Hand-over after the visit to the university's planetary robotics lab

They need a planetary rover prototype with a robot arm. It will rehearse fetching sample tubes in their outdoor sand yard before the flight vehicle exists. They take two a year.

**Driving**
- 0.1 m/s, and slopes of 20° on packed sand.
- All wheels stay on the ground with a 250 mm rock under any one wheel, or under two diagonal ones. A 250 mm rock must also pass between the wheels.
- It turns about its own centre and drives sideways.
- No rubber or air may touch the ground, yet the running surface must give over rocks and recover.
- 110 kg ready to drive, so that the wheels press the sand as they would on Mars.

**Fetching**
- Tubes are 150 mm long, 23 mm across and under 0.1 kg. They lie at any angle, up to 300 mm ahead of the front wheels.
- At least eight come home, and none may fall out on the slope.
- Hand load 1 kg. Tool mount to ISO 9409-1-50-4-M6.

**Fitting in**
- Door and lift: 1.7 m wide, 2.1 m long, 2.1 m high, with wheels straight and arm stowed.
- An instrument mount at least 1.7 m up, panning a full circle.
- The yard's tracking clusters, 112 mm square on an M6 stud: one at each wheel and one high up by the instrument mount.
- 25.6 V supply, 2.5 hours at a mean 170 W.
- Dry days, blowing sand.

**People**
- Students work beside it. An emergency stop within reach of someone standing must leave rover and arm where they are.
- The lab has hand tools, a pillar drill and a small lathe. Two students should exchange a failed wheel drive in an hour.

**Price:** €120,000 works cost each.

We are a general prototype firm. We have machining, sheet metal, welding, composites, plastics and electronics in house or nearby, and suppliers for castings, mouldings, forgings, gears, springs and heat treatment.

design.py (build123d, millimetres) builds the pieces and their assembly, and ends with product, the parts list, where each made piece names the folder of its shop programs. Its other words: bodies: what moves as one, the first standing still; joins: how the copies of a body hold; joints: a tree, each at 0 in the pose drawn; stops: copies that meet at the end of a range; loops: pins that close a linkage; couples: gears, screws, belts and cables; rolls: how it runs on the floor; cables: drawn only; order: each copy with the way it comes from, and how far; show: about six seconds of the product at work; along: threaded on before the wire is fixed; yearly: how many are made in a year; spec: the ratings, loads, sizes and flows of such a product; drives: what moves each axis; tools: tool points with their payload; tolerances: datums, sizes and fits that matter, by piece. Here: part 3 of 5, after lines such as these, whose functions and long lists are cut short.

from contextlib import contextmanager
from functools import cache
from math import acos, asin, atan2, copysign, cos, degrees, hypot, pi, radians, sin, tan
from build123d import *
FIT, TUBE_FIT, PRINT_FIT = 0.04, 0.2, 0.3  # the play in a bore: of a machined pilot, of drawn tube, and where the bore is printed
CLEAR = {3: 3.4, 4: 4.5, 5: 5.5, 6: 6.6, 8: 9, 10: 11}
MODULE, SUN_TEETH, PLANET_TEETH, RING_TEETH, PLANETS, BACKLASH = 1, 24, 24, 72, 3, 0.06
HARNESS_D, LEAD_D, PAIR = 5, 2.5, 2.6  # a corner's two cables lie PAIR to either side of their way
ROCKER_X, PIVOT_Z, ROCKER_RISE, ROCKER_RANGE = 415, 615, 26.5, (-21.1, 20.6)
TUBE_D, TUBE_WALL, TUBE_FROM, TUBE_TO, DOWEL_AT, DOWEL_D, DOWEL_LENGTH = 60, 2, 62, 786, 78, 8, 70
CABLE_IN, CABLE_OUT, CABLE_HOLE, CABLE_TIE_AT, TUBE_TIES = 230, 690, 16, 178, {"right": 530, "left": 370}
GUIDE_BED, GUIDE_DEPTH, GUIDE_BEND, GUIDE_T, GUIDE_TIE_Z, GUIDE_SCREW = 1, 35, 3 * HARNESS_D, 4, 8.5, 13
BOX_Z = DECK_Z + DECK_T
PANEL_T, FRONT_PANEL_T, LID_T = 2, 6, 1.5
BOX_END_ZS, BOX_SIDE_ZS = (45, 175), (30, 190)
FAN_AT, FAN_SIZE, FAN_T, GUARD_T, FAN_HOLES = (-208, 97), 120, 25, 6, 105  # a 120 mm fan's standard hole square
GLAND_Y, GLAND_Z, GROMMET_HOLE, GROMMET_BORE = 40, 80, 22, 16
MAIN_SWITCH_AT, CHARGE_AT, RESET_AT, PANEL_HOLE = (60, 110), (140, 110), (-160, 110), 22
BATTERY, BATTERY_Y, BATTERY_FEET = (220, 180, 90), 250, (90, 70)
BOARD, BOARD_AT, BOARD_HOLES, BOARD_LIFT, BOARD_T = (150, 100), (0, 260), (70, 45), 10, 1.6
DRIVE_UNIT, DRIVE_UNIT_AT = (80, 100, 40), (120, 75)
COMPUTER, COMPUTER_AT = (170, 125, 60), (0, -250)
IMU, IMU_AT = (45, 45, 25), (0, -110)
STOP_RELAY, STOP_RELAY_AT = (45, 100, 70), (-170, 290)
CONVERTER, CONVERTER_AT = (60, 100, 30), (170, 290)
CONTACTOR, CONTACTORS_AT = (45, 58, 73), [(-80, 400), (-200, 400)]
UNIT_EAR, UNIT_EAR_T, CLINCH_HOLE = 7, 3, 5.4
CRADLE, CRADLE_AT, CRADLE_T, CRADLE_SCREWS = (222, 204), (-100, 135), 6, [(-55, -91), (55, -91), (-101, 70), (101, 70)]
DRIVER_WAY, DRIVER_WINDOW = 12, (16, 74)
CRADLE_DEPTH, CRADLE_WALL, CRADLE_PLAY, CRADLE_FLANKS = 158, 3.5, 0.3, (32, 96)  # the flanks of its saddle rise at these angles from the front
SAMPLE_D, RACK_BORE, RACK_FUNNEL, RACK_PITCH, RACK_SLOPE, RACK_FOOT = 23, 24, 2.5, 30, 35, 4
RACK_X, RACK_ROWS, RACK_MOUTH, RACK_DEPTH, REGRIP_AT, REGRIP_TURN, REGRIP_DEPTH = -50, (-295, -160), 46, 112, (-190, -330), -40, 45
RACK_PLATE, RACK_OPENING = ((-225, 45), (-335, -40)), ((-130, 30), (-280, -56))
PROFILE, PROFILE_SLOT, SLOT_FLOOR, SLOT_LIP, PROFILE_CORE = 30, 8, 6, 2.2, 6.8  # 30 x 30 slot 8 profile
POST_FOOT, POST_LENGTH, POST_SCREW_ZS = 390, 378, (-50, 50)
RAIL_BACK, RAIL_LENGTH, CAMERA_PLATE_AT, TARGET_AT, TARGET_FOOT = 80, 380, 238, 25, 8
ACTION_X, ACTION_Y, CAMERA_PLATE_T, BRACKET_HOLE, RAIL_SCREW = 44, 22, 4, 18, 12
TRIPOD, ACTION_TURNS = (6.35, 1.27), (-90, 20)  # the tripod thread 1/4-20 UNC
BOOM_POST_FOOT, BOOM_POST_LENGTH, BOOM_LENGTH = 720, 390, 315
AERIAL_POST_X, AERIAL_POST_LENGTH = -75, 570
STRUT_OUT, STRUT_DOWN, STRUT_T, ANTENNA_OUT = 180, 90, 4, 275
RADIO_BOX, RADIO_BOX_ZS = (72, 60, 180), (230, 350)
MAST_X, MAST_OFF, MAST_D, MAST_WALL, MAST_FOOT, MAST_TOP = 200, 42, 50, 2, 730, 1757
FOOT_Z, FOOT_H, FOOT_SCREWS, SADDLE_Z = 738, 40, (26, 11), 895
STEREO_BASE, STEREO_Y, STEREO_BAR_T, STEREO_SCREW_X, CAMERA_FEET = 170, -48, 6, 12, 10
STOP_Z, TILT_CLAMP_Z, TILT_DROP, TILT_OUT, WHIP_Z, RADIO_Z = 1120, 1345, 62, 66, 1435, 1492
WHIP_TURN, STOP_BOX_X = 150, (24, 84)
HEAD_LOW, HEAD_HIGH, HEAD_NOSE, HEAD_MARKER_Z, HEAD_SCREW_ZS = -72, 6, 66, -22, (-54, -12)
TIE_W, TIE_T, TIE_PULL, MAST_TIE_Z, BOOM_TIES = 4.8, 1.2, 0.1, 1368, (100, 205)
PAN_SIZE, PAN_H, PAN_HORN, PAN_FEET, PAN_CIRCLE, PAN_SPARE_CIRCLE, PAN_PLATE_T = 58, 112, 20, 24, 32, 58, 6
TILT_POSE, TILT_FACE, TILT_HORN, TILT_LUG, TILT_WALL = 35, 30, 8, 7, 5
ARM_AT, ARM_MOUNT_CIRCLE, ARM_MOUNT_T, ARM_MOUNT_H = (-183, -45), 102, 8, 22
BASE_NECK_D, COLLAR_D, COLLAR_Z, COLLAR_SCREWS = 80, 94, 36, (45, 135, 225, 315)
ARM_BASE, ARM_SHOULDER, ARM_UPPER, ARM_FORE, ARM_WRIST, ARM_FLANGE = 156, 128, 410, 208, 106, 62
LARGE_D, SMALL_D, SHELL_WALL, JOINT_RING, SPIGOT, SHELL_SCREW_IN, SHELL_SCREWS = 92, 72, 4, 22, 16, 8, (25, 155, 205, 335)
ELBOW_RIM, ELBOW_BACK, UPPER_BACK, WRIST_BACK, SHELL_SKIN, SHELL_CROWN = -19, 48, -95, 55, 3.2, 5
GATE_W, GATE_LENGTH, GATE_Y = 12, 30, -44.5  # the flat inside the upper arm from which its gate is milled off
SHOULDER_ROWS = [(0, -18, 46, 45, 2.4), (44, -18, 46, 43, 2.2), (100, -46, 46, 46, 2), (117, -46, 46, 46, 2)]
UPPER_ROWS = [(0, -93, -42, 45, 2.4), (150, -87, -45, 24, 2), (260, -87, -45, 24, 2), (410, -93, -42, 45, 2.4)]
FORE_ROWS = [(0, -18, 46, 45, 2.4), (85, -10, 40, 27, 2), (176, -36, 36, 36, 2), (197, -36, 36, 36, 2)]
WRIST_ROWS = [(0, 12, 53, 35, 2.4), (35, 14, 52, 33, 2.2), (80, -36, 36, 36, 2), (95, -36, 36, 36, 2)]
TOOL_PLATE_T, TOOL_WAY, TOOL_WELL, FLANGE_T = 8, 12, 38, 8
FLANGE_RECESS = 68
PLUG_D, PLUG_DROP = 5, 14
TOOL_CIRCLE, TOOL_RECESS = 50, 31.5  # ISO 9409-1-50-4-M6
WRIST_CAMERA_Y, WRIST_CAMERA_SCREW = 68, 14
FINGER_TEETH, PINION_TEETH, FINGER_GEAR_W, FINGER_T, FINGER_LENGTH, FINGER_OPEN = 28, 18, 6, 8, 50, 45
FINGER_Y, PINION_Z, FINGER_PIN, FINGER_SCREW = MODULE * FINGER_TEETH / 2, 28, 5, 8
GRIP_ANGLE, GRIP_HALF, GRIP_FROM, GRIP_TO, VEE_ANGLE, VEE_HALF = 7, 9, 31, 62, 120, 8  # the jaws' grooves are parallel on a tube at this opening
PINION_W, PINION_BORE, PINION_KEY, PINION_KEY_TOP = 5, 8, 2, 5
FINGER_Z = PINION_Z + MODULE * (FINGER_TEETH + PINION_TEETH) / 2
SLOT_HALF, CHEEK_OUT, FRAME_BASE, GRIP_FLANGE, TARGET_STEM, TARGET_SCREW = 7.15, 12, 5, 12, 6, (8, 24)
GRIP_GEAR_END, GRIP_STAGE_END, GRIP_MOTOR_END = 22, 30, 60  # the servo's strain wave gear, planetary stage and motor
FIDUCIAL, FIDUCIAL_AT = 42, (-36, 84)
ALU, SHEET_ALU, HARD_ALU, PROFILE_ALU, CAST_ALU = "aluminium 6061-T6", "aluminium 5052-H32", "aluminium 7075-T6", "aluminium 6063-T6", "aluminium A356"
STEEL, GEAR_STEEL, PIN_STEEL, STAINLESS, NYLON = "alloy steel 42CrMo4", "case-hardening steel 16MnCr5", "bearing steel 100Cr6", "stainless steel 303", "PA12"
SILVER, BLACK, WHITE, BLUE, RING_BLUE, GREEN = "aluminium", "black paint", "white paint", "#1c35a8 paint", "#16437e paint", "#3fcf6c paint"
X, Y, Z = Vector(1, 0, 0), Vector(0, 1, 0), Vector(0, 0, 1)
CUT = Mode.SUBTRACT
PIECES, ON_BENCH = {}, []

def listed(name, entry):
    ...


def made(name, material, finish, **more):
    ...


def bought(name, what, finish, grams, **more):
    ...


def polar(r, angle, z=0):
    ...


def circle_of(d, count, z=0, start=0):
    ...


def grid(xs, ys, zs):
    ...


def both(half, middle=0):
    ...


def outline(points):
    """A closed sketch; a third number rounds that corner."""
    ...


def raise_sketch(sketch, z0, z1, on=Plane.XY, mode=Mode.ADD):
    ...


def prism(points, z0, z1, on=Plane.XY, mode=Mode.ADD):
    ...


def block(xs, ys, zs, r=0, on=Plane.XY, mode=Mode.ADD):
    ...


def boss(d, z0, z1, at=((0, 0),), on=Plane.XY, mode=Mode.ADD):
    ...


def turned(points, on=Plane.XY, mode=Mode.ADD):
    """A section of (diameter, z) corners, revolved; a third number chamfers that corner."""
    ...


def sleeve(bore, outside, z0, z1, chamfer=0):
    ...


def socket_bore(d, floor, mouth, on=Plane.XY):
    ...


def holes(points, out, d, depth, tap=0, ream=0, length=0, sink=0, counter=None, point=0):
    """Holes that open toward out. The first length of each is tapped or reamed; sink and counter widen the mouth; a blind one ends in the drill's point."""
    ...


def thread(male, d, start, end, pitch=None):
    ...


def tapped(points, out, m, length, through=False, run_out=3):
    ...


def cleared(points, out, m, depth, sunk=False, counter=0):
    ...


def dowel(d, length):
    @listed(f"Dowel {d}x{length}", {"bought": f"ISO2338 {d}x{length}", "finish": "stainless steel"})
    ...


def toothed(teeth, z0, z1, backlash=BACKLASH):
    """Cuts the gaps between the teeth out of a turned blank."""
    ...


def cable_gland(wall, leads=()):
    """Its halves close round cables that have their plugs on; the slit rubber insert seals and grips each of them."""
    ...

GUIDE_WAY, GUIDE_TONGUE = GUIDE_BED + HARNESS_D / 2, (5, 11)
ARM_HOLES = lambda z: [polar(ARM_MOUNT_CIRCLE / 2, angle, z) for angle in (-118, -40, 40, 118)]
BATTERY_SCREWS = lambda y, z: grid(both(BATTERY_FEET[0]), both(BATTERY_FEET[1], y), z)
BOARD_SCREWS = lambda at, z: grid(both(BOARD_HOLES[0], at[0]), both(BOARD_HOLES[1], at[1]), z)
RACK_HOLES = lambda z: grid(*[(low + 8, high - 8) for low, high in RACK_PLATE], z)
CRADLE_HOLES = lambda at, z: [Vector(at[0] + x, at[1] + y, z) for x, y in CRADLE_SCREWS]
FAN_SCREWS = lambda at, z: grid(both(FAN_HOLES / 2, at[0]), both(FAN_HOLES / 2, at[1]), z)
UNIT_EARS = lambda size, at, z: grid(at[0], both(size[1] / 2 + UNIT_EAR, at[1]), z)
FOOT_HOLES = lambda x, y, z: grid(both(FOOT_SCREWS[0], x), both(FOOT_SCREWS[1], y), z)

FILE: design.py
@made("Arm cradle", NYLON, BLUE)
def make_arm_cradle():
    """The arm has no brakes: stowed, its wrist lies in this saddle, between two cheeks."""
    half_w, half_h = CRADLE[0] / 2, CRADLE[1] / 2
    wrist = Plane((NOSE * Pos(*CRADLE_AT, FRONT_PANEL_T)).inverse() * WRIST)
    rim = Plane((wrist.origin.X, wrist.origin.Y, CRADLE_DEPTH), x_dir=-wrist.y_dir, z_dir=Z)
    across = Plane(wrist.origin, x_dir=Z, z_dir=wrist.y_dir)
    trough = lambda half, low, high, r: outline([(-half, high), (-half, low, r), (half, low, r), (half, high)])
    horn = lambda wall: [trough(92 - wall, wall - 80, half_h + wall, 50 - wall), *[rim.offset(z) * trough(63 - wall, wall - 42, 100 + wall, 26 - wall) for z in (-45, -wall)]]

    def saddle(wall):
        r, (front, back) = SMALL_D / 2 + CRADLE_PLAY + wall, CRADLE_FLANKS
        toe, heel = polar(r, front - 90), polar(r, back + 90)
        with BuildPart(mode=Mode.PRIVATE) as room:
            with BuildSketch():
                with BuildLine():
                    ThreePointArc(heel, polar(r, 225), toe)
                    Polyline(toe, toe + polar(half_h, front), toe + polar(half_h, front) + polar(2 * half_h, back), heel + polar(2 * half_h, back), heel)
                make_face()
            extrude(amount=WRIST_BACK + 2 + wall, both=True)
            fillet(room.edges().filter_by(Plane.XY), 18 + wall)
        return across * room.part

    with BuildPart() as hollow:
        loft(horn(CRADLE_WALL), ruled=True)
        add(saddle(CRADLE_WALL), mode=CUT)
    with BuildPart() as part:
        loft(horn(0), ruled=True)
        block(both(half_w), both(half_h), (0, CRADLE_T), r=6)
        add([saddle(0), hollow.part], mode=CUT)
        with BuildSketch():
            with Locations(*CRADLE_SCREWS[:2]):
                SlotOverall(50, CLEAR[5])
        extrude(amount=CRADLE_T, mode=CUT)
        cleared(CRADLE_HOLES((0, 0), CRADLE_T)[2:], Z, 5, CRADLE_T)
        (x, y), (low, high) = CRADLE_SCREWS[2], DRIVER_WINDOW
        boss(DRIVER_WAY, CRADLE_T, CRADLE_DEPTH, [(x, y)], mode=CUT)  # the way for a screw and its driver
        with BuildSketch(Plane.YZ.offset(x)):  # it crosses the leaning cheek by a window, whose rim is 2 thick at least
            with Locations((y, (low + high) / 2)):
                SlotOverall(high - low, DRIVER_WAY + 1, rotation=90)
        extrude(amount=DRIVER_WAY, both=True, mode=CUT)
        block((83, half_w), (-half_h, -63), (0, PROFILE + 2), mode=CUT)
    return part.part


def rack_socket(x, y, turn=0):
    return Plane((x, y, RACK_MOUTH), x_dir=polar(1, turn), z_dir=polar(cos(radians(RACK_SLOPE)), turn - 90, sin(radians(RACK_SLOPE))))


RACK_SOCKETS = [(rack_socket(RACK_X + k * RACK_PITCH, y), RACK_DEPTH) for y in RACK_ROWS for k in range(-2, 3)] + [(rack_socket(*REGRIP_AT, REGRIP_TURN), REGRIP_DEPTH)]


@made("Tube rack", NYLON, "grey plastic")
def make_tube_rack():
    """Ten sample tubes slide into it; their weight keeps them in on any slope that the rover climbs, and the air escapes round them.
    A tube that was picked up by its middle is stood in the short socket, and taken again by its end."""
    outside = RACK_PITCH + 2
    with BuildPart() as part:
        block(*RACK_PLATE, (0, RACK_FOOT), r=6)
        boss(20, 0, RACK_MOUTH - 16, [Vector(REGRIP_AT) + polar(24, REGRIP_TURN + 90)])
        for on, depth in RACK_SOCKETS:
            boss(outside, -depth - 3, 0, on=on)
        for on, depth in RACK_SOCKETS:
            holes([on.origin], on.z_dir, RACK_BORE, depth, sink=RACK_BORE + 2 * RACK_FUNNEL)
        cleared(RACK_HOLES(RACK_FOOT), Z, 4, RACK_FOOT)
    return part.part


def grommet(t):
    with BuildPart() as part:
        turned([(GROMMET_BORE, -2, 0.8), (GROMMET_HOLE, -2), (24, 0), (GROMMET_HOLE, 0), (GROMMET_HOLE, t), (25, t), (25, t + 2, 0.8), (GROMMET_BORE, t + 2, 0.8)])
    return part.part


@bought("Grommet", "rubber grommet, 16 bore, for a 22 hole in 2 mm sheet", "light grey rubber", 3, material="rubber EPDM")
def make_grommet():
    return grommet(PANEL_T)


@bought("Front grommet", "rubber grommet, 16 bore, for a 22 hole in 6 mm sheet", "light grey rubber", 3, material="rubber EPDM")
def make_front_grommet():
    return grommet(FRONT_PANEL_T)


@bought("Body gland", "split snap-in cable gland M20, IP65, with strain relief, for a 2 mm wall; insert 2 x 5", "black plastic", 9, material="PA6")
def make_body_gland():
    return cable_gland(PANEL_T)


def cable_bush(hole, length):
    with BuildPart() as part:
        sleeve(hole - 3, hole - FIT, *both(length / 2), 0.5)
    return part.part


@bought("Cable bush", "nylon cable bush, 13 bore, for a 16 hole", "black plastic", 1, material="PA6")
def make_cable_bush():
    return cable_bush(CABLE_HOLE, 8)


@bought("Small cable bush", "nylon cable bush, 9 bore, for a 12 hole", "black plastic", 1, material="PA6")
def make_small_cable_bush():
    return cable_bush(TOOL_WAY, 22)


@bought("Fan", "fan 120 x 25, 24 V 3 W", "black plastic", 160)
def make_fan():
    with BuildPart() as part:
        block(both(FAN_SIZE / 2), both(FAN_SIZE / 2), (0, FAN_T), r=6)
        boss(FAN_SIZE - 5, 0, FAN_T, mode=CUT)
        boss(42, 2, FAN_T)
        with Locations((0, 0, 13)):
            with PolarLocations(39, 7):
                Box(40, 22, 1.5, rotation=(40, 0, 0))
        cleared(FAN_SCREWS((0, 0), 0), -Z, 4, FAN_T)
    return part.part


@bought("Fan filter", "dust filter disc for a 120 mm fan, nylon mesh in a rim", "black plastic", 6)
def make_fan_filter():
    # The fan blows inward through it, so that air only leaves by the box's other openings
    with BuildPart() as part:
        boss(FAN_SIZE - 2.2, 0, PANEL_T)
    return part.part


@bought("Fan guard", "moulded finger guard for a 120 mm fan", "black plastic", 25)
def make_fan_guard():
    with BuildPart() as part:
        with BuildSketch():
            RectangleRounded(FAN_SIZE + 4, FAN_SIZE + 4, 8)
            for r in range(56, 10, -9):
                Circle(r, mode=CUT)
                Circle(r - 6)
            for angle in (45, -45):
                Rectangle(FAN_SIZE, 4, rotation=angle)
        extrude(amount=-GUARD_T)
        cleared(FAN_SCREWS((0, 0), 0), Z, 4, GUARD_T)
    return part.part


# ======== Electrics


@bought("Battery", "LiFePO4 battery 25.6 V 20 Ah, 512 Wh, with BMS protection, thermistor and 40 A fuse", "dark grey plastic", 4700)
def make_battery():
    with BuildPart() as part:
        block(both(BATTERY[0] / 2), both(BATTERY[1] / 2), (0, BATTERY[2]), r=10)
        block(both(22), (BATTERY[1] / 2, BATTERY[1] / 2 + 12), (70, BATTERY[2]))
        tapped(BATTERY_SCREWS(0, 0), -Z, 6, 16)
    return part.part


def deck_unit(size, fins=0):
    """A closed unit with two ears, and a row of keyed sockets on either side."""
    wide, long, high = size
    with BuildPart() as part:
        block(both(wide / 2), both(long / 2), (0, high), r=3)
        block(both(12), both(long / 2 + 2 * UNIT_EAR), (0, UNIT_EAR_T), r=4)
        block(both(wide / 2 + 6), both(long / 2 - 8), (8, 22))
        if fins:
            with Locations((0, 0, high)):
                with GridLocations(0, long / (fins + 1), 1, fins):
                    Box(wide, 4, 16, mode=CUT)
        cleared(UNIT_EARS(size, (0, 0), UNIT_EAR_T), Z, 4, UNIT_EAR_T)
    return part.part


@bought("Corner drive", "two-channel DC servo drive 24 V 2 x 5 A, CAN, with brake outputs and encoder and potentiometer inputs", BLACK, 330)
def make_corner_drive():
    return deck_unit(DRIVE_UNIT, 9)


@bought("Computer", "fanless vision computer 24 V 45 W with CAN, Ethernet and USB 3", "dark grey paint", 1500)
def make_computer():
    return deck_unit(COMPUTER, 12)


@bought("Inertial unit", "inertial measurement unit, USB 5 V", "#d9731a paint", 60)
def make_inertial_unit():
    return deck_unit(IMU)


@bought("Safety relay", "two-channel safety relay 24 V with contactor monitoring, manual reset and radio stop receiver", "yellow plastic", 260)
def make_safety_relay():
    return deck_unit(STOP_RELAY)


@bought("Stop contactor", "contactor with force-guided contacts, 24 V DC coil: 2 NO and 2 NC poles of 20 A, and a mirror contact", "light grey plastic", 300)
def make_stop_contactor():
    return deck_unit(CONTACTOR)


@bought("Logic converter", "DC-DC converter 24 V to 12 V, 100 W", SILVER, 280)
def make_logic_converter():
    return deck_unit(CONVERTER, 9)


@made("Power board", "FR4", "green plastic")
def make_power_board():
    with BuildPart() as part:
        block(both(BOARD[0] / 2), both(BOARD[1] / 2), (0, BOARD_T))
        holes(BOARD_SCREWS((0, 0), BOARD_T), Z, 3.2, BOARD_T)
    return part.part


@bought("Board standoff", "hexagon standoff M3 x 10, male and female", "brass", 2)
def make_board_standoff():
    with BuildPart() as part:
        with BuildSketch():
            RegularPolygon(2.75, 6, major_radius=False)
        extrude(amount=BOARD_LIFT)
        boss(3, -5, 0)
        tapped([(0, 0, BOARD_LIFT)], Z, 3, 7.5)
    thread(True, 3, (0, 0, 0), (0, 0, -5))
    return part.part


def panel_part(top):
    """A part for a 22 mm panel hole, with spring catches behind the sheet."""
    turned([(0, -30), (PANEL_HOLE - 1, -30), (PANEL_HOLE - 1, -8), (PANEL_HOLE + 1.1, -PANEL_T), (PANEL_HOLE, -PANEL_T), (PANEL_HOLE, 0), (36, 0), (36, top, 2), (0, top)])


@bought("Main switch", "snap-in rotary battery isolator switch 48 V 50 A", "red plastic", 70)
def make_main_switch():
    with BuildPart() as part:
        panel_part(10)
        block(both(20), both(4), (10, 24), r=3)
        block(both(1.4), (0, 12.6), (-PANEL_T, 0))
    return part.part


@bought("Charge socket", "snap-in charging socket 30 V 20 A with cap", "black plastic", 30)
def make_charge_socket():
    with BuildPart() as part:
        panel_part(12)
    return part.part


@bought("Reset button", "snap-in push button, 22 mm, blue, one NO contact 24 V, IP65", "#2a62c9 plastic", 25)
def make_reset_button():
    with BuildPart() as part:
        panel_part(8)
        boss(PANEL_HOLE, 6, 8, mode=CUT)  # the button lies under its guard ring
    return part.part


PANEL_STOP = "emergency stop button for a 22 mm panel hole, two NC contacts, IP65, with its ring nut"


@bought("Panel stop button", PANEL_STOP, "red plastic", 50)
def make_panel_stop_button():
    with BuildPart() as part:
        turned([(0, -30), (20, -30), (20, -12), (PANEL_HOLE, -12), (PANEL_HOLE, 0), (36, 0), (36, 6, 1), (26, 6), (26, 12), (40, 14), (40, 24, 4), (0, 27)])
    thread(True, PANEL_HOLE, (0, 0, 0), (0, 0, -12), 1.5)
    return part.part


@bought("Panel stop nut", PANEL_STOP, "black plastic", 5)
def make_panel_stop_nut():
    with BuildPart() as part:
        with BuildSketch():
            RegularPolygon(14, 6, major_radius=False)
            Circle(PANEL_HOLE / 2, mode=CUT)
        extrude(amount=5)
    thread(False, PANEL_HOLE, (0, 0, 0), (0, 0, 5), 1.5)
    return part.part


# ======== Camera post and rear boom, of slotted profile


def profile_outline():
    half, slot = PROFILE / 2, PROFILE_SLOT / 2
    side = [(half - 1, -half), (half, -half + 1), (half, -slot), (half - SLOT_LIP, -slot), (half - SLOT_LIP, -8), (half - 5, -8), (SLOT_FLOOR, -4)]
    side += [(x, -y) for x, y in side[:1:-1]]
    return [tuple(round(v, 3) for v in Vector(p).rotate(Axis.Z, 90 * k))[:2] for k in range(4) for p in side]


def profile(length, tap_top=False):
    prism(profile_outline(), 0, length)
    boss(PROFILE_CORE, 0, length, mode=CUT)
    if tap_top:
        tapped([(0, 0, length)], Z, 8, 17)


BOOM_POST_SCREWS = [BOX_Z + z - BOOM_POST_FOOT for z in BOX_END_ZS]


@made("Camera post", PROFILE_ALU, SILVER)
def make_camera_post():
    with BuildPart() as part:
        profile(POST_LENGTH)
        tapped([(0, 0, 0)], -Z, 8, 17)
        cleared(grid(0, -PROFILE / 2, [PIVOT_Z + z - POST_FOOT for z in POST_SCREW_ZS]), -Y, 6, PROFILE, counter=PROFILE / 2 - SLOT_FLOOR)  # the heads bear on the core
    return part.part


@made("Camera rail", PROFILE_ALU, SILVER)
def make_camera_rail():
    with BuildPart() as part:
        profile(RAIL_LENGTH)
        cleared([(0, PROFILE / 2, RAIL_BACK)], Y, 8, PROFILE)
    return part.part


@made("Boom post", PROFILE_ALU, SILVER)
def make_boom_post():
    with BuildPart() as part:
        profile(BOOM_POST_LENGTH, tap_top=True)
        cleared(grid(0, PROFILE / 2, BOOM_POST_SCREWS), Y, 4, PROFILE)
        cleared(grid(PROFILE / 2, 0, RADIO_BOX_ZS), X, 4, PROFILE)
    return part.part


@made("Aerial post", PROFILE_ALU, SILVER)
def make_aerial_post():
    with BuildPart() as part:
        profile(AERIAL_POST_LENGTH, tap_top=True)
        cleared(grid(0, PROFILE / 2, BOOM_POST_SCREWS), Y, 4, PROFILE)
    return part.part


@made("Boom", PROFILE_ALU, SILVER)
def make_boom():
    with BuildPart() as part:
        profile(BOOM_LENGTH)
        cleared(grid(0, PROFILE / 2, (PROFILE / 2, PROFILE / 2 + ANTENNA_OUT)), Y, 8, PROFILE)
    return part.part


@made("Boom strut", SHEET_ALU, SILVER)
def make_boom_strut():
    span = hypot(STRUT_OUT, STRUT_DOWN)
    with BuildPart() as part:
        with BuildSketch():
            SlotCenterToCenter(span, 20)
        extrude(amount=STRUT_T)
        cleared(grid(both(span / 2), 0, STRUT_T), Z, 4, STRUT_T)
    return part.part


@made("Camera plate", SHEET_ALU, SILVER)
def make_camera_plate():
    with BuildPart() as part:
        block(both(62), both(45), (0, CAMERA_PLATE_T), r=4)
        cleared(grid(0, both(RAIL_SCREW), CAMERA_PLATE_T), Z, 4, CAMERA_PLATE_T)
        cleared(grid(both(ACTION_X), -ACTION_Y, CAMERA_PLATE_T), Z, 6, CAMERA_PLATE_T)
    return part.part


@made("Calibration target", NYLON, "white plastic")
def make_calibration_target():
    with BuildPart() as part:
        block(both(15), both(22), (0, TARGET_FOOT))
        block((15 - TARGET_FOOT, 15), both(22), (0, 95))
        cleared(grid(0, both(RAIL_SCREW), TARGET_FOOT), Z, 4, TARGET_FOOT)
    return part.part


@bought("Slot nut", "T-slot nut M4 for slot 8", "zinc steel", 6)
def make_slot_nut():
    """It slides along x, under the lips of a face at z = 0."""
    with BuildPart() as part:
        block(both(8), both(6.5), (-SLOT_LIP - 4, -SLOT_LIP))
        tapped([(0, 0, -SLOT_LIP)], Z, 4, 4, through=True)
    return part.part


@bought("Profile bracket", "die-cast corner bracket 28 x 28 for 30 mm profile", SILVER, 20)
def make_profile_bracket():
    with BuildPart() as part:
        prism([(0, 0), (-28, 0), (-28, 4), (-4, 28), (0, 28)], *both(14), on=Plane.YZ)
        block(both(11), (-30, -4), (4, 30), mode=CUT)
        cleared([(0, -BRACKET_HOLE, 4)], Z, 4, 4)
        cleared([(0, -4, BRACKET_HOLE)], -Y, 4, 4)
    return part.part


@bought("Ground camera", "action camera, USB 5 V, in a frame with a 1/4-20 tripod mount", "black plastic", 170)
def make_ground_camera():
    with BuildPart() as part:
        turned([(0, -46), (16, -46), (16, -22), (30, -16), (30, 0), (0, 0)])
        boss(14, -18, 18, [(0, -34)], on=Plane.YZ)
        block(both(37), (-92, -40), both(17), r=8, on=Plane.XZ)
        block((2, 34), (-74, -43), (17, 24), r=6, on=Plane.XZ)
        holes([(0, 0, 0)], Z, TRIPOD[0], 11)
    thread(False, TRIPOD[0], (0, 0, 0), (0, 0, -11), TRIPOD[1])
    return part.part


@bought("Tripod screw", "socket cap screw 1/4-20 UNC x 1/2", "stainless steel", 6)
def make_tripod_screw():
    d, length = TRIPOD[0], 2 * TRIPOD[0]
    with BuildPart() as part:
        turned([(0, -length), (d, -length, 0.8), (d, 0), (1.5 * d, 0), (1.5 * d, d, 0.6), (0, d)])
    thread(True, d, (0, 0, 0), (0, 0, -length), TRIPOD[1])
    return part.part


@bought("Satellite antenna", "GNSS helix antenna on a 120 mm ground plane, M8 socket", "#1f4d5c plastic", 150)
def make_satellite_antenna():
    with BuildPart() as part:
        turned([(0, 0), (28, 0), (28, 8), (120, 8), (120, 10), (40, 10), (38, 56, 4), (0, 56)])
        tapped([(0, 0, 0)], -Z, 8, 17)
    return part.part


@bought("Satellite receiver", "GNSS receiver 12 V 4 W in a sealed box with terminal strip", WHITE, 520)
def make_satellite_receiver():
    wide, deep, high = RADIO_BOX
    middle = sum(RADIO_BOX_ZS) / 2
    with BuildPart() as part:
        block((-wide, 0), (PROFILE / 2 - deep, PROFILE / 2 - 1), both(high / 2, middle), r=4)
        block((-16, -4), (PROFILE / 2 - deep - 9, 0), (middle - 85, middle + 20))
        tapped(grid(0, 0, RADIO_BOX_ZS), X, 4, 11)
    return part.part

@bought("Stop receiver aerial", "radio stop aerial in a sealed housing, on an M8 stud", "white plastic", 180)
def make_stop_receiver_aerial():
    with BuildPart() as part:
        prism([(-50, 0, 4), (45, 0, 4), (45, 70, 8), (-5, 70, 8)], *both(25), on=Plane.XZ)
        boss(8, -14, 0)
    thread(True, 8, (0, 0, 0), (0, 0, -14))
    return part.part


# ======== Mast: its pieces stand on the mast's axis, and the body lies toward +y

FOOT_CLAMP = Vector(49, -10, FOOT_H / 2)
STEREO_SCREWS = lambda z: grid(both(STEREO_SCREW_X), STEREO_Y, z)
PAN_SCREWS = lambda z: grid(both(PAN_FEET), both(PAN_FEET), z)
PAN_HOLES = lambda z: circle_of(PAN_CIRCLE, 4, z, 45)


@made("Mast", ALU, "#23272e paint")
def make_mast():
    with BuildPart() as part:
        sleeve(MAST_D - 2 * MAST_WALL, MAST_D, 0, MAST_TOP - MAST_FOOT)
        cleared([(0, MAST_D / 2, SADDLE_Z - MAST_FOOT)], Y, 6, MAST_D)
        cleared(grid(MAST_D / 2, 0, [MAST_TOP + z - MAST_FOOT for z in HEAD_SCREW_ZS]), X, 6, MAST_D)
    return part.part


@made("Mast foot", ALU, SILVER)
def make_mast_foot():
    with BuildPart() as part:
        prism([(-36, MAST_OFF), (-36, -34, 8), (-20, -34, 7), (-20, -58, 6), (20, -58, 6), (20, -34, 7), (36, -34, 8), (36, FOOT_CLAMP.Y, 7),
               (57, FOOT_CLAMP.Y, 2), (57, 15, 2), (36, 15, 7), (36, MAST_OFF)], 0, FOOT_H)
        socket_bore(MAST_D + TUBE_FIT, 0, FOOT_H)
        block((0, 60), both(1), (0, FOOT_H), mode=CUT)
        cleared([FOOT_CLAMP], -Y, 6, -FOOT_CLAMP.Y - 1)
        tapped([(FOOT_CLAMP.X, 1, FOOT_CLAMP.Z)], -Y, 6, 14, through=True)
        tapped([(p.X, MAST_OFF, p.Y) for p in FOOT_HOLES(0, FOOT_H / 2, 0)], Y, 6, 14)
        tapped(STEREO_SCREWS(FOOT_H), Z, 5, 12)
    return part.part


@made("Mast saddle", NYLON, "black plastic")
def make_mast_saddle():
    with BuildPart() as part:
        block(both(20), (16, MAST_OFF), both(15))
        boss(MAST_D, *both(15), mode=CUT)
        cleared([(0, MAST_OFF, 0)], Y, 6, MAST_OFF - 16)
    return part.part


@bought("Mast plug", "ribbed end plug for 50 x 2 tube", "black plastic", 12, material="LDPE")
def make_mast_plug():
    # Its ribs are 1 mm over the bore, and fold over in it
    with BuildPart() as part:
        turned([(0, -8), (54, -8, 2), (54, 0), (MAST_D - 2 * MAST_WALL + 0.04, 0), (MAST_D - 2 * MAST_WALL + 0.04, 14, 1), (40, 14), (40, -4), (0, -4)])
    return part.part


@made("Stereo bar", SHEET_ALU, SILVER)
def make_stereo_bar():
    with BuildPart() as part:
        block(both(STEREO_BASE / 2 + 20), both(20, STEREO_Y), (0, STEREO_BAR_T), r=4)
        cleared(STEREO_SCREWS(STEREO_BAR_T), Z, 5, STEREO_BAR_T)
        cleared(grid(both(STEREO_BASE / 2), both(CAMERA_FEET, STEREO_Y), STEREO_BAR_T), Z, 4, STEREO_BAR_T)
    return part.part


def lens(on):
    turned([(0, 0), (28, 0), (28, 8), (38, 8), (38, 22), (35, 22), (35, 26), (40, 26), (40, 46), (56, 50), (56, 62), (50, 62), (36, 54), (0, 56)], on)


@bought("Stereo camera", "machine vision camera, USB 3, 29 mm body, with wide-angle lens and hood", "black plastic", 190)
def make_stereo_camera():
    with BuildPart() as part:
        block(both(14.5), both(21), (0, 29), r=2)
        lens(Plane((0, -21, 14.5), z_dir=-Y))
        tapped(grid(0, both(CAMERA_FEET), 0), -Z, 4, 8)
    return part.part


def band(z):
    """A bought unit's own band clip round the mast."""
    boss(MAST_D + 2, z - 6, z + 6)
    boss(MAST_D, z - 300, z + 300, mode=CUT)


def cable_tie(bundle):
    """A tie drawn tight round a bundle of circles, with its head toward +x."""
    def loop(out):
        with BuildSketch() as sketch:
            for at, r in bundle:
                with Locations(at):
                    Circle(r + out)
            if len(bundle) > 1:
                make_hull()
        return sketch.sketch

    side = max(Vector(at).X + r for at, r in bundle)
    with BuildPart() as part:
        raise_sketch(loop(TIE_T), *both(TIE_W / 2))
        block((side, side + 3.5), both(3), both(TIE_W / 2 + 1))
        raise_sketch(loop(-TIE_PULL), *both(TIE_W), mode=CUT)
    return part.part


@bought("Mast tie", "cable tie 4.8 x 250, weatherproof", "black plastic", 2, material="PA6", flexible=True)
def make_mast_tie():
    return cable_tie([((0, 0), MAST_D / 2), (polar(34, 235), 2), (polar(35, 114), 2.4), (polar(35, 126), 2.4)])


@bought("Tie mount", "self-adhesive cable tie mount 19 x 19", "white plastic", 1, material="PA6")
def make_tie_mount():
    with BuildPart() as part:
        block(both(9.5), both(9.5), (0, 1.5), r=2)
        block(both(4.5), both(4.5), (1.5, 4.5), r=1)
        block(both(5), both(2.6), (1.5, 3.2), mode=CUT)
    return part.part


@bought("Boom tie", "cable tie 4.8 x 160, weatherproof", "black plastic", 1, material="PA6", flexible=True)
def make_boom_tie():
    return cable_tie([(p, 1) for p in grid(both(PROFILE / 2 - 1), both(PROFILE / 2 - 1), 0)] + [((0, PROFILE / 2 + 4), 1.8)])


@bought("Rocker tie", "cable tie 4.8 x 250, weatherproof", "light grey plastic", 2, material="PA6", flexible=True)
def make_rocker_tie():
    return cable_tie([((0, 0), TUBE_D / 2), *[(((TUBE_D + HARNESS_D) / 2, y), HARNESS_D / 2) for y in both(PAIR)]])


@bought("Tube tie", "cable tie 4.8 x 250, weatherproof", "light grey plastic", 2, material="PA6", flexible=True)
def make_tube_tie():
    return cable_tie([((0, 0), TUBE_D / 2)])


@bought("Wrist tie", "cable tie 4.8 x 300, weatherproof", "black plastic", 2, material="PA6", flexible=True)
def make_wrist_tie():
    return cable_tie([((0, 0), SMALL_D / 2)])


@bought("Guide tie", "cable tie 4.8 x 120, weatherproof", "black plastic", 1, material="PA6", flexible=True)
def make_guide_tie():
    thick, wide = GUIDE_TONGUE
    return cable_tie([(p, 2) for p in grid(both(thick / 2 - 2, GUIDE_BED - thick / 2), both(wide / 2 - 2), 0)] + [((GUIDE_WAY, y), HARNESS_D / 2) for y in both(PAIR)])


@bought("Loop tie", "cable tie 4.8 x 100, weatherproof", "black plastic", 1, material="PA6", flexible=True)
def make_loop_tie():
    return cable_tie([((x, 0), HARNESS_D / 2) for x in both(PAIR)])


STOP_BOX = "emergency stop button, two NC contacts, in a box with a band clip"


@bought("Stop button box", STOP_BOX, "white plastic", 150)
def make_stop_button_box():
    with BuildPart() as part:
        block(STOP_BOX_X, both(36), (-25, 22), r=6, on=Plane.XZ)
        band(0)
    return part.part


@bought("Stop button", STOP_BOX, "red plastic", 30)
def make_stop_button():
    with BuildPart() as part:
        turned([(0, 0), (40, 0), (40, 6, 1), (26, 6), (26, 12), (40, 14), (40, 24, 4), (0, 27)], Plane((54, -22, 0), z_dir=-Y))
    return part.part


@bought("Watch camera", "USB web camera 5 V with an adhesive foot", "black plastic", 25)
def make_watch_camera():
    with BuildPart() as part:
        block((0, 48), both(12), (8, 22), r=4, on=Plane.XZ)
        block((16, 42), both(7), (21, 22), r=3, on=Plane.XZ, mode=CUT)
    return part.part


@bought("Radio", "outdoor Wi-Fi radio 12 V 6 W with its band clips", "white plastic", 320)
def make_radio():
    with BuildPart() as part:
        boss(46, 0, 190, [(0, 47)])
        fillet(part.edges().filter_by(GeomType.CIRCLE), 9)
        for z in (40, 150):
            band(z)
    return part.part


@bought("Stick aerial", "stick aerial 2.4 GHz with its band clip", "white plastic", 60)
def make_stick_aerial():
    with BuildPart() as part:
        turned([(0, 24), (22, 24), (22, 55), (17, 60), (16, 175, 3), (0, 175)], Plane.YZ)
        band(0)
    return part.part


@made("Mast head", NYLON, GREEN)
def make_mast_head():
    with BuildPart() as part:
        block(both(35), both(35), (HEAD_LOW, HEAD_HIGH), r=9)
        block(both(22), (-HEAD_NOSE, 0), (HEAD_LOW, 0), r=5)
        block(both(16), (6 - HEAD_NOSE, -35), (HEAD_LOW, 0), r=3, mode=CUT)
        socket_bore(MAST_D + PRINT_FIT, 0, HEAD_LOW)
        cleared(grid(35, 0, HEAD_SCREW_ZS), X, 6, 70)
        cleared([(0, -HEAD_NOSE, HEAD_MARKER_Z)], -Y, 6, 6)
        cleared(PAN_SCREWS(HEAD_LOW), -Z, 4, HEAD_HIGH - HEAD_LOW, counter=HEAD_HIGH - HEAD_LOW - 6)
    return part.part


PAN_SERVO = "servo actuator 24 V 20 W with cycloidal gear and absolute encoder"


@bought("Pan servo", PAN_SERVO, "#1d2f45 paint", 620)
def make_pan_servo():
    with BuildPart() as part:
        block(both(PAN_SIZE / 2), both(PAN_SIZE / 2), (0, PAN_H), r=4)
        with PolarLocations(PAN_SIZE / 2, 4):
            with Locations((0, 0, PAN_H / 2)):
                Box(4, 30, PAN_H - 24, mode=CUT)
        boss(7, *both(PAN_SIZE / 2 + 1), grid(0, both(30, PAN_H / 2), 0), on=Plane.YZ)  # the screws of its side covers
        boss(20.1, PAN_H - 20, PAN_H, mode=CUT)
        tapped(PAN_SCREWS(0), -Z, 4, 8)
    return part.part


@bought("Pan servo output", PAN_SERVO, SILVER, 90)
def make_pan_servo_output():
    with BuildPart() as part:
        turned([(0, PAN_H - 19.9), (20, PAN_H - 19.9), (20, PAN_H + 0.5), (46, PAN_H + 0.5), (46, PAN_H + PAN_HORN, 1), (0, PAN_H + PAN_HORN)])
        tapped(PAN_HOLES(PAN_H + PAN_HORN), Z, 4, 8)
    return part.part


@made("Pan plate", SHEET_ALU, SILVER)
def make_pan_plate():
    with BuildPart() as part:
        prism([(-50, -44, 43), (50, -44, 43), (50, 44, 8), (-50, 44, 8)], 0, PAN_PLATE_T)
        cleared(PAN_HOLES(PAN_PLATE_T) + circle_of(PAN_SPARE_CIRCLE, 8, PAN_PLATE_T, 22.5), Z, 4, PAN_PLATE_T)
        cleared(grid(both(36), (0, 30), PAN_PLATE_T), Z, 6, PAN_PLATE_T)
    return part.part


TILT_SERVO = "geared servo 12 V, 1.5 Nm, with absolute encoder"
TILT_FEET = lambda x: grid(x, both(9, -TILT_OUT), -TILT_DROP + 26)
TILT_CLAMP = Vector(0, 36, 0)


@made("Tilt bracket", NYLON, "#2a62c9 paint")
def make_tilt_bracket():
    with BuildPart() as part:
        boss(MAST_D + 10, *both(12))
        block(both(TILT_LUG), (0, 44), both(12), r=2)
        prism([(0, -28), (TILT_FACE + 24, -TILT_OUT - 16), (TILT_FACE + 40, -TILT_OUT - 16), (TILT_FACE + 40, -TILT_OUT + 16), (28, 0)], 0, 12)
        block((TILT_FACE + 34, TILT_FACE + 40), both(16, -TILT_OUT), (-TILT_DROP + 10, 12))
        socket_bore(MAST_D + TUBE_FIT, 12, -12)
        block(both(1), (0, 50), both(12), mode=CUT)
        cleared([TILT_CLAMP + X * TILT_LUG], X, 4, 2 * TILT_LUG)
        cleared(TILT_FEET(TILT_FACE + 40), X, 4, 6)
    return part.part


@bought("Tilt servo", TILT_SERVO, "black plastic", 55)
def make_tilt_servo():
    """The tilt axis is x."""
    with BuildPart() as part:
        block(both(14), (-12, 35), (TILT_FACE + 4, TILT_FACE + 34), r=3, on=Plane.YZ)
        boss(8.1, TILT_FACE, TILT_FACE + 14, on=Plane.YZ, mode=CUT)
        tapped([p + Vector(0, TILT_OUT, TILT_DROP) for p in TILT_FEET(TILT_FACE + 34)], X, 4, 8)
    return part.part


@bought("Tilt servo horn", TILT_SERVO, SILVER, 5)
def make_tilt_servo_horn():
    with BuildPart() as part:
        turned([(0, TILT_FACE - 2), (22, TILT_FACE - 2), (22, TILT_FACE + 3.8), (8, TILT_FACE + 3.8), (8, TILT_FACE + 13.9), (0, TILT_FACE + 13.9)], Plane.YZ)
        tapped(grid(TILT_FACE - 2, both(TILT_HORN), 0), -X, 3, 5.8, through=True)
    return part.part


@made("Camera cradle", NYLON, "black plastic")
def make_camera_cradle():
    face = TILT_FACE - 2
    with BuildPart() as part:
        prism([(-16, -26), (face, -26, 3), (face, 12), (face - TILT_WALL, 12), (face - TILT_WALL, -20, 1), (-16, -20)], *both(16), on=Plane.XZ)
        cleared(grid(face, both(TILT_HORN), 0), X, 3, TILT_WALL)
        cleared(grid(0, both(CAMERA_FEET), -26), -Z, 4, 6)
    return part.part


@bought("Mast camera", "wide-angle USB camera, 40 mm body", "black plastic", 110)
def make_mast_camera():
    with BuildPart() as part:
        block(both(21), both(20), (-22, 26), r=4, on=Plane.XZ)
        turned([(0, 26), (28, 26), (28, 38, 1), (22, 38), (20, 35), (0, 36)], Plane.XZ)
        tapped(grid(0, both(CAMERA_FEET), -20), -Z, 4, 8)
    return part.part



HALF_RING = JOINT_RING / 2
BASE_TOP = ARM_MOUNT_H + ARM_BASE - HALF_RING
FLANGE_FACE = ARM_FLANGE - HALF_RING
PLUG_AT = (-SMALL_D / 2, 0, FLANGE_FACE - PLUG_DROP)
CONTROLLER_SCREWS = lambda z: grid(0, both(18), z)
TOOL_HOLES = lambda z: circle_of(TOOL_CIRCLE, 4, z, 45)


def radial(d, z, on=Plane.XY, angles=SHELL_SCREWS):
    """Where the screws round a joint's rim enter, and the way that each faces."""
    return [(on.from_local_coords(p + Z * z), on.from_local_coords(p.normalized()) - on.origin) for p in (polar(d / 2, angle) for angle in angles)]


def arm_actuator(name, what, d, can_d, can, grams):
    """A sealed joint: the case with its visible ring from z = 0, and the output above it."""
    spigot = d - 2 * SHELL_WALL - FIT / 2

    @bought(f"{name} case", what, WHITE, grams[0])
    def make_case():
        with BuildPart() as part:
            turned([(0, -can), (can_d, -can, 2), (can_d, -SPIGOT), (spigot, -SPIGOT, 1), (spigot, 0), (d, 0, 0.5), (d, JOINT_RING - 0.6, 0.5), (40.1, JOINT_RING - 0.6), (40.1, 4), (0, 4)])
            for at, out in radial(spigot, -SHELL_SCREW_IN):
                tapped([at], out, 4, 9)
        return part.part

    @bought(f"{name} output", what, SILVER, grams[1])
    def make_output():
        with BuildPart() as part:
            turned([(0, 4.1), (40, 4.1), (40, JOINT_RING - 0.4), (spigot, JOINT_RING - 0.4), (spigot, JOINT_RING + SPIGOT, 1), (0, JOINT_RING + SPIGOT)])
            for at, out in radial(spigot, JOINT_RING + SHELL_SCREW_IN):
                tapped([at], out, 4, 9)
        return part.part

    return make_case, make_output


ACTUATOR = "robot joint actuator 24 V, {} Nm: brushless motor, 100:1 strain wave gear, cross-roller bearing, two encoders, torque sensor, driver and slip ring"
LARGE = arm_actuator("Large actuator", ACTUATOR.format(32), LARGE_D, 56, 40, (690, 190))
SMALL = arm_actuator("Small actuator", ACTUATOR.format(13), SMALL_D, 36, 20, (370, 100))


def seat(d, on):
    """A thicker rim that faces along the plane's z, bored to fit an actuator's spigot."""
    boss(d - SHELL_SKIN, -SPIGOT, 0, on=on)
    socket_bore(d - 2 * SHELL_WALL, -SPIGOT, 0, on)
    for at, out in radial(d + 5, -SHELL_SCREW_IN, on):
        holes([at], out, CLEAR[4], SHELL_WALL + 3.5, sink=14)


def neck(rows, wall=0):
    """A smooth body along z through the rows; with a wall, the room inside it."""

    def row(z):
        a, b = next(pair for pair in zip(rows, rows[1:]) if z <= pair[1][0] or pair[1] is rows[-1])
        t = min(max((z - a[0]) / (b[0] - a[0]), 0), 1)
        return [p + (q - p) * t * t * (3 - 2 * t) for p, q in zip(a[1:], b[1:])]

    sections = []
    for k in range(17):
        z = rows[-1][0] * k / 16
        near, far, half, full = row(z)
        near, far, half = (v + way * wall * hypot(1, (q - p) / 2) for v, way, p, q in zip((near, far, half), (1, -1, -1), row(z - 1), row(z + 1)))
        reach = lambda a: (abs(cos(a)) ** full + abs(sin(a)) ** full) ** (-1 / full)
        turns = [2 * pi * (n / 24 - 0.25) for n in range(24)]
        points = [(half * reach(a) * cos(a), (near + far) / 2 + (far - near) / 2 * reach(a) * sin(a), z) for a in turns]
        sections.append(Wire([Edge.make_spline(points, periodic=True, parameters=list(range(25)))]))
    return Solid.make_loft(sections)


def link(rows, d, rim, back, stations=(0,), end_d=0):
    """A barrel about y at each station, from its open rim to its rounded back, and the neck between or beyond: its outside, the room in it, and its rims."""
    way, deep, bodies = copysign(1, rim - back), abs(rim - back), []
    rims = [(d, Plane((0, rim, z), x_dir=X, z_dir=Y * way)) for z in stations]
    for wall in (0, SHELL_SKIN):
        with BuildPart() as body:
            add(neck(rows, wall))
            for _, on in rims:
                with BuildSketch(mode=Mode.PRIVATE) as barrel:
                    corner = (d / 2 - wall, wall - deep + SHELL_CROWN)
                    with BuildLine():
                        Polyline((0, wall - deep), (0, 0), (d / 2 - wall, 0), corner)
                        TangentArc((0, wall - deep), corner, tangent=X)
                    make_face()
                    fillet(barrel.vertices().sort_by_distance(corner)[0], 0.26 * d - wall)
                revolve(on.location * (Plane.XZ * barrel.sketch), Axis(on.origin, on.z_dir))
        bodies.append(body.part)
    return *bodies, rims + [(end_d, Plane.XY.offset(rows[-1][0]))] * bool(end_d)


def shell(outside, room, rims, gate=None):
    with BuildPart() as part:
        add(outside)
        add(room, mode=CUT)
        for d, on in rims:
            seat(d, on)
        if gate:
            with BuildSketch(gate):
                Ellipse(GATE_W / 2, GATE_LENGTH / 2)
            extrude(amount=-1.5)
    return part.part


SHOULDER_LINK = lambda: link(SHOULDER_ROWS, LARGE_D, ELBOW_RIM, ELBOW_BACK, end_d=LARGE_D)
UPPER_LINK = lambda: link(UPPER_ROWS, LARGE_D, ELBOW_RIM - JOINT_RING, UPPER_BACK, stations=(0, ARM_UPPER))
UPPER_GATE = Plane((0, GATE_Y, ARM_UPPER / 2), x_dir=X, z_dir=Y)
FORE_LINK = lambda: link(FORE_ROWS, LARGE_D, ELBOW_RIM, ELBOW_BACK, end_d=SMALL_D)
WRIST_LINK = lambda: link(WRIST_ROWS, SMALL_D, HALF_RING, WRIST_BACK, end_d=SMALL_D)


@made("Shoulder shell", CAST_ALU, WHITE)
def make_shoulder_shell():
    return shell(*SHOULDER_LINK())


@made("Upper arm shell", CAST_ALU, WHITE)
def make_upper_arm_shell():
    return shell(*UPPER_LINK(), UPPER_GATE)


@made("Forearm shell", CAST_ALU, WHITE)
def make_forearm_shell():
    return shell(*FORE_LINK())


@made("Wrist shell", CAST_ALU, WHITE)
def make_wrist_shell():
    return shell(*WRIST_LINK())


@made("Arm base", ALU, WHITE)
def make_arm_base():
    bore = LARGE_D - 2 * SHELL_WALL
    with BuildPart() as part:
        turned([(22, -4), (50 - FIT, -4, 0.5), (50 - FIT, 0), (118, 0, 0.5), (118, ARM_MOUNT_T, 0.5), (BASE_NECK_D, ARM_MOUNT_T), (BASE_NECK_D, 60), (LARGE_D, 140), (LARGE_D, BASE_TOP, 0.5),
                (bore, BASE_TOP, 0.6), (bore, 140), (74, 70), (74, ARM_MOUNT_H), (22, ARM_MOUNT_H)])
        cleared(ARM_HOLES(0), -Z, 6, ARM_MOUNT_T)
        cleared(CONTROLLER_SCREWS(-4), -Z, 4, ARM_MOUNT_H + 4, sunk=True)
        for at, out in radial(LARGE_D, BASE_TOP - SHELL_SCREW_IN):
            cleared([at], out, 4, SHELL_WALL + 1, sunk=True)
        for at, out in radial(BASE_NECK_D, COLLAR_Z, angles=COLLAR_SCREWS):
            tapped([at], out, 3, SHELL_WALL, through=True)
    return part.part


@bought("Arm controller", "six-axis arm controller module 24 V, Ethernet", "dark grey plastic", 220)
def make_arm_controller():
    with BuildPart() as part:
        sleeve(0, 68, 0, 70, 2)
        tapped(CONTROLLER_SCREWS(0), -Z, 4, 11)
    return part.part


def base_collar(side):
    """One half of the blue collar round the arm's foot."""
    sleeve(BASE_NECK_D, COLLAR_D, *both(12, COLLAR_Z), 2)
    block((-60, 0.3) if side > 0 else (-0.3, 60), both(60), both(12, COLLAR_Z), mode=CUT)
    for at, out in radial(COLLAR_D, COLLAR_Z, angles=COLLAR_SCREWS):
        if at.X * side > 0:
            cleared([at], out, 3, (COLLAR_D - BASE_NECK_D) / 2 + 1, sunk=True)


@made("Connector cover", NYLON, "#16296e paint")
def make_connector_cover():
    with BuildPart() as part:
        base_collar(-1)
        prism([(-41, 26), (-58, 26, 4), (-58, 100, 6), (-50, 150, 2), (-46.5, 150), (-46.5, 138), (-41, 60)], *both(22), on=Plane.XZ)
        block((-55, -40), both(19), (50, 98), mode=CUT)
    return part.part


@made("Connector strap", NYLON, "#16296e paint")
def make_connector_strap():
    with BuildPart() as part:
        base_collar(1)
    return part.part


@bought("Blanking plug", "snap-in blanking plug for a 5 mm hole in a 2 mm wall", "black plastic", 0.2, material="PA6")
def make_blanking_plug():
    with BuildPart() as part:
        turned([(0, -4.5), (PLUG_D - 1, -4.5), (PLUG_D + 0.8, -2.15), (PLUG_D, -2.15), (PLUG_D, 0), (7, 0), (7, 1, 0.5), (0, 1)])
        boss(PLUG_D - 2, -4.5, 0, mode=CUT)
    return part.part


@made("Tool flange", ALU, WHITE)
def make_tool_flange():
    bore = SMALL_D - 2 * SHELL_WALL
    with BuildPart() as part:
        turned([(bore, 0, 0.6), (SMALL_D, 0, 0.5), (SMALL_D, FLANGE_FACE, 1), (TOOL_RECESS, FLANGE_FACE, 0.5), (TOOL_RECESS, FLANGE_FACE - FLANGE_T),
                (FLANGE_RECESS, FLANGE_FACE - FLANGE_T), (FLANGE_RECESS, SPIGOT), (bore, SPIGOT)])
        tapped(TOOL_HOLES(FLANGE_FACE), Z, 6, FLANGE_T, through=True)
        holes([(TOOL_CIRCLE / 2, 0, FLANGE_FACE)], Z, 5.8, FLANGE_T, ream=6)
        holes([PLUG_AT], -X, PLUG_D, SHELL_WALL)
        for at, out in radial(SMALL_D, SHELL_SCREW_IN):
            cleared([at], out, 4, SHELL_WALL + 1, sunk=True)
    return part.part


# ======== Gripper: z runs out of the tool plate, and the fingers swing about x

TARGET_SCREWS = lambda x: grid(x, both(TARGET_SCREW[0], -FINGER_Y), TARGET_SCREW[1])
GRIP_SCREWS = lambda x: [Vector(x, FINGER_Y + way * GRIP_FLANGE, PINION_Z - way * GRIP_FLANGE) for way in (-1, 1)]


@made("Tool plate", ALU, BLACK)
def make_tool_plate():
    with BuildPart() as part:
        prism([(-38, -40, 14), (38, -40, 14), (38, 36, 14), (21, WRIST_CAMERA_Y), (-21, WRIST_CAMERA_Y), (-38, 36, 14)], 0, TOOL_PLATE_T)
        boss(TOOL_RECESS - FIT, -3, 0)
        block(both(22), (35, WRIST_CAMERA_Y - 17), (2, TOOL_PLATE_T), r=7, mode=CUT)
        for way in (-1, 1):
            holes(grid(way * 38, both(10), TOOL_PLATE_T / 2), X * way, 4, 16, point=118)
        boss(TOOL_WELL, 2, TOOL_PLATE_T, mode=CUT)
        holes([(0, 0, 2)], Z, TOOL_WAY, 5)
        cleared(TOOL_HOLES(TOOL_PLATE_T), Z, 6, TOOL_PLATE_T)
        tapped(grid(both(WRIST_CAMERA_SCREW), WRIST_CAMERA_Y, TOOL_PLATE_T / 2), Y, 4, 12)
    return part.part


@bought("Wrist camera", "machine vision camera with wide-angle lens and hood, side mount", "black plastic", 220)
def make_wrist_camera():
    with BuildPart() as part:
        block(both(21), (0, 42), (-48, 10), r=3)
        lens(Plane((0, 21, 10)))
        cleared(grid(both(WRIST_CAMERA_SCREW), 42, TOOL_PLATE_T / 2), Y, 4, 42, counter=12)
    return part.part


@made("Gripper frame", ALU, SILVER)
def make_gripper_frame():
    with BuildPart() as part:
        block(both(26), both(32), (0, FRAME_BASE), r=6)
        block(both(CHEEK_OUT), both(32), (0, FINGER_Z + 7))
        block(both(SLOT_HALF), both(32), (FRAME_BASE + 5, FINGER_Z + 7), mode=CUT)
        cleared(TOOL_HOLES(0), -Z, 6, FRAME_BASE)
        holes([(0, 0, 0)], -Z, TOOL_WAY, FRAME_BASE + 5)
        holes(grid(CHEEK_OUT, both(FINGER_Y), FINGER_Z), X, 4.8, 2 * CHEEK_OUT, ream=FINGER_PIN - 0.02)
        holes([(CHEEK_OUT, FINGER_Y, PINION_Z)], X, 20.7, CHEEK_OUT - SLOT_HALF, ream=21)
        tapped(GRIP_SCREWS(CHEEK_OUT), X, 3, CHEEK_OUT - SLOT_HALF, through=True)
        tapped(TARGET_SCREWS(-CHEEK_OUT), -X, 3, CHEEK_OUT - SLOT_HALF, through=True)
    return part.part


@made("Finger gear", STEEL, "zinc steel")
def make_finger_gear():
    with BuildPart() as part:
        sleeve(FINGER_PIN + 0.05, MODULE * (FINGER_TEETH + 2), 0, FINGER_GEAR_W)
        toothed(FINGER_TEETH, 0, FINGER_GEAR_W)
        tapped(circle_of(2 * FINGER_SCREW, 2, FINGER_GEAR_W, 90), Z, 3, FINGER_GEAR_W, through=True)
    return part.part


VEE_X, VEE_Z = FINGER_Y - SAMPLE_D / 2 / sin(radians(VEE_ANGLE / 2)), (FINGER_T - FINGER_GEAR_W) / 2


def finger(way):
    """As it stands on a tube: x runs toward the other finger and y along the tool. One groove takes a tube across its middle, and the other by its end.
    The second finger's gear stands half a tooth on."""
    face = VEE_X + VEE_HALF / tan(radians(VEE_ANGLE / 2))
    points = [(-12, -13, 11), (12, -13, 11), (12, 9, 5), (0, 16, 5), (0, GRIP_FROM - 5, 3.5), (face, GRIP_FROM - 1), (face, GRIP_TO, 1), (-3, GRIP_TO, 2), (-12, 18, 10)]
    side = outline([(way * x, *rest) for x, *rest in points][::way])
    vee = lambda at: [(way * VEE_X, at), *[(way * (2 * face - VEE_X), v) for v in both(2 * VEE_HALF, at)]][::way]
    with BuildPart() as part:
        raise_sketch(side, *both(GRIP_HALF, VEE_Z))
        for zs in ((VEE_Z - GRIP_HALF, 0), (FINGER_T, VEE_Z + GRIP_HALF)):
            block(both(20), (-20, GRIP_FROM), zs, mode=CUT)
        prism(vee(FINGER_LENGTH), *both(GRIP_HALF, VEE_Z), mode=CUT)
        prism(vee(VEE_Z), -GRIP_TO - 1, 10 - GRIP_FROM, on=Plane.XZ, mode=CUT)
        holes([(0, 0, FINGER_T)], Z, 4.8, FINGER_T, ream=FINGER_PIN + 0.05)
        cleared(circle_of(2 * FINGER_SCREW, 2, FINGER_T, 90 + way * GRIP_ANGLE + (way < 0) * 180 / FINGER_TEETH), Z, 3, FINGER_T, sunk=True)
    return part.part


@made("Idle finger", HARD_ALU, SILVER)
def make_idle_finger():
    return finger(1)


@made("Driven finger", HARD_ALU, SILVER)
def make_driven_finger():
    return finger(-1)


@listed("Finger pin", {"bought": "ISO2338 5x24"})
def make_finger_pin():
    with BuildPart() as part:
        sleeve(0, FINGER_PIN, 0, 2 * CHEEK_OUT, 0.5)
    return part.part


@made("Gripper pinion", STEEL, "zinc steel")
def make_gripper_pinion():
    with BuildPart() as part:
        sleeve(PINION_BORE + FIT, MODULE * (PINION_TEETH + 2), 0, PINION_W)
        toothed(PINION_TEETH, 0, PINION_W)
        block((0, PINION_KEY_TOP), both(PINION_KEY / 2), (0, PINION_W), mode=CUT)
    return part.part


GRIP_SERVO = "miniature servo actuator 24 V 8 W, 440:1 by a planetary stage and a size 8 strain wave gear, 2.4 Nm, with encoder"


@bought("Gripper servo", GRIP_SERVO, "steel", 190)
def make_gripper_servo():
    """The 20 mm motor gives 10 mNm without a pause. Through 4.4:1 at 90% and 100:1 at 70% that is 2.8 Nm, over the gear's rated 2.4;
    the finger's peak takes 17 mNm, and its full speed 4600 rpm."""
    with BuildPart() as part:
        block(both(15.5), both(15.5), (0, 3.5), r=3)
        boss(20, 0, 3.5, mode=CUT)
        turned([(8.1, -3), (21 - FIT, -3, 0.4), (21 - FIT, 0), (26, 0), (26, GRIP_GEAR_END), (22, GRIP_GEAR_END), (22, GRIP_STAGE_END), (20, GRIP_STAGE_END),
                (20, GRIP_MOTOR_END, 1), (0, GRIP_MOTOR_END), (0, 12), (8.1, 12)])
        cleared([(way * GRIP_FLANGE, -way * GRIP_FLANGE, 3.5) for way in (-1, 1)], Z, 3, 3.5)
    return part.part


@bought("Gripper servo shaft", GRIP_SERVO, "steel", 15)
def make_gripper_servo_shaft():
    tip = -CHEEK_OUT - (FINGER_GEAR_W + FINGER_T) / 2
    with BuildPart() as part:
        sleeve(0, PINION_BORE, tip, 11.9, 0.3)
        block((0, PINION_KEY_TOP - 0.2), both(PINION_KEY / 2), (tip + 0.3, tip + FINGER_GEAR_W))
    return part.part


@made("Gripper target", NYLON, "light grey plastic")
def make_gripper_target():
    """The block that carries the fiducial by which the stereo cameras find the gripper; it stands clear of a tube in the jaws."""
    (y, z), low = FIDUCIAL_AT, TARGET_SCREW[1] - 12
    with BuildPart() as part:
        prism([(-2 * FINGER_Y, low, 3), (0, low, 3), (0, low + 24), (y + 16, z), (y - 16, z)], -CHEEK_OUT - TARGET_STEM, -CHEEK_OUT, on=Plane.YZ)
        block(both(FIDUCIAL / 2, y), both(FIDUCIAL / 2, z), (-CHEEK_OUT - 18, -CHEEK_OUT), r=3, on=Plane.YZ)
        block(both(13, y), both(13, z), (-CHEEK_OUT - 18, -CHEEK_OUT - 17), on=Plane.YZ, mode=CUT)
        block(both(FIDUCIAL / 2 - 3, y), both(FIDUCIAL / 2 - 3, z), (-CHEEK_OUT - 14, -CHEEK_OUT), r=2, on=Plane.YZ, mode=CUT)
        cleared(TARGET_SCREWS(-CHEEK_OUT), X, 3, TARGET_STEM)
    return part.part


# ======== Putting it together: every copy is entered with its body, its place and its step

PLACES, BODIES, STEPS = {}, {"body": []}, [[]]
JOINS, JOINTS, COUPLES, DRIVES, LOOPS, STOPS, WHEELS, CABLES = [], [], [], [], [], [], [], []
STOP_PINS, WORLD = {}, Location()


def frame(origin, z, x):
    return Plane(origin, x_dir=x, z_dir=z).location


def spot(at, p=(0, 0, 0)):
    return [round(v, 3) for v in (at * Pos(*p)).position]


def heading(at, v=Z):
    return [round(c, 6) for c in ((at * Pos(*v)).position - at.position).normalized()]


def put_together(copies, way=None, travel=40):
    names = []
    for make, body, at in copies:
        PIECES[make.name] = make.entry
        PLACES.setdefault(make.name, []).append(at)
        names.append(f"{make.name}-{len(PLACES[make.name])}")
        BODIES.setdefault(body, []).append(names[-1])
    STEPS[-1].append({"put": names, "from": list(way), "travel": travel} if STEPS[-1] else {"put": names})
    return names


def put(make, body, at, way=Z, travel=40):
    """One copy, which comes from the given side of its own frame."""
    return put_together([(make, body, at)], heading(at, way), travel)[0]


def put_unit(parts, at, way=Z, travel=40):
    return put_together([(make, body, at) for make, body in parts], heading(at, way), travel)


def fasten(make, body, at, points, out=Z, travel=32, side=None):
    """Screws or nuts that face out; with a side, they come from there before they go in."""
    names = put_together([(make, body, at * Plane(p, z_dir=out).location) for p in points], heading(at, out), travel)
    if side:
        STEPS[-1][-1] = {"put": names, "path": [[travel * v for v in heading(at, out)], [side.length * v for v in heading(at, side)]]}
    return names


def pin(d, length, body, at, points, out=Z):
    """Dowels whose outer ends lie at the points."""
    return fasten(dowel(d, length), body, at, [Vector(p) - out * length for p in points], out)


@contextmanager
def aside(name, at, way=Z, travel=40):
    """What is built on the bench first and then goes in as one."""
    STEPS.append([])
    yield
    steps = STEPS.pop()
    STEPS[-1] += [{"group": name, "steps": steps}, {"put": ["@" + name], "from": heading(at, way), "travel": travel}]


def join(how, first, *others):
    JOINS.extend([first, other, how] for other in others)
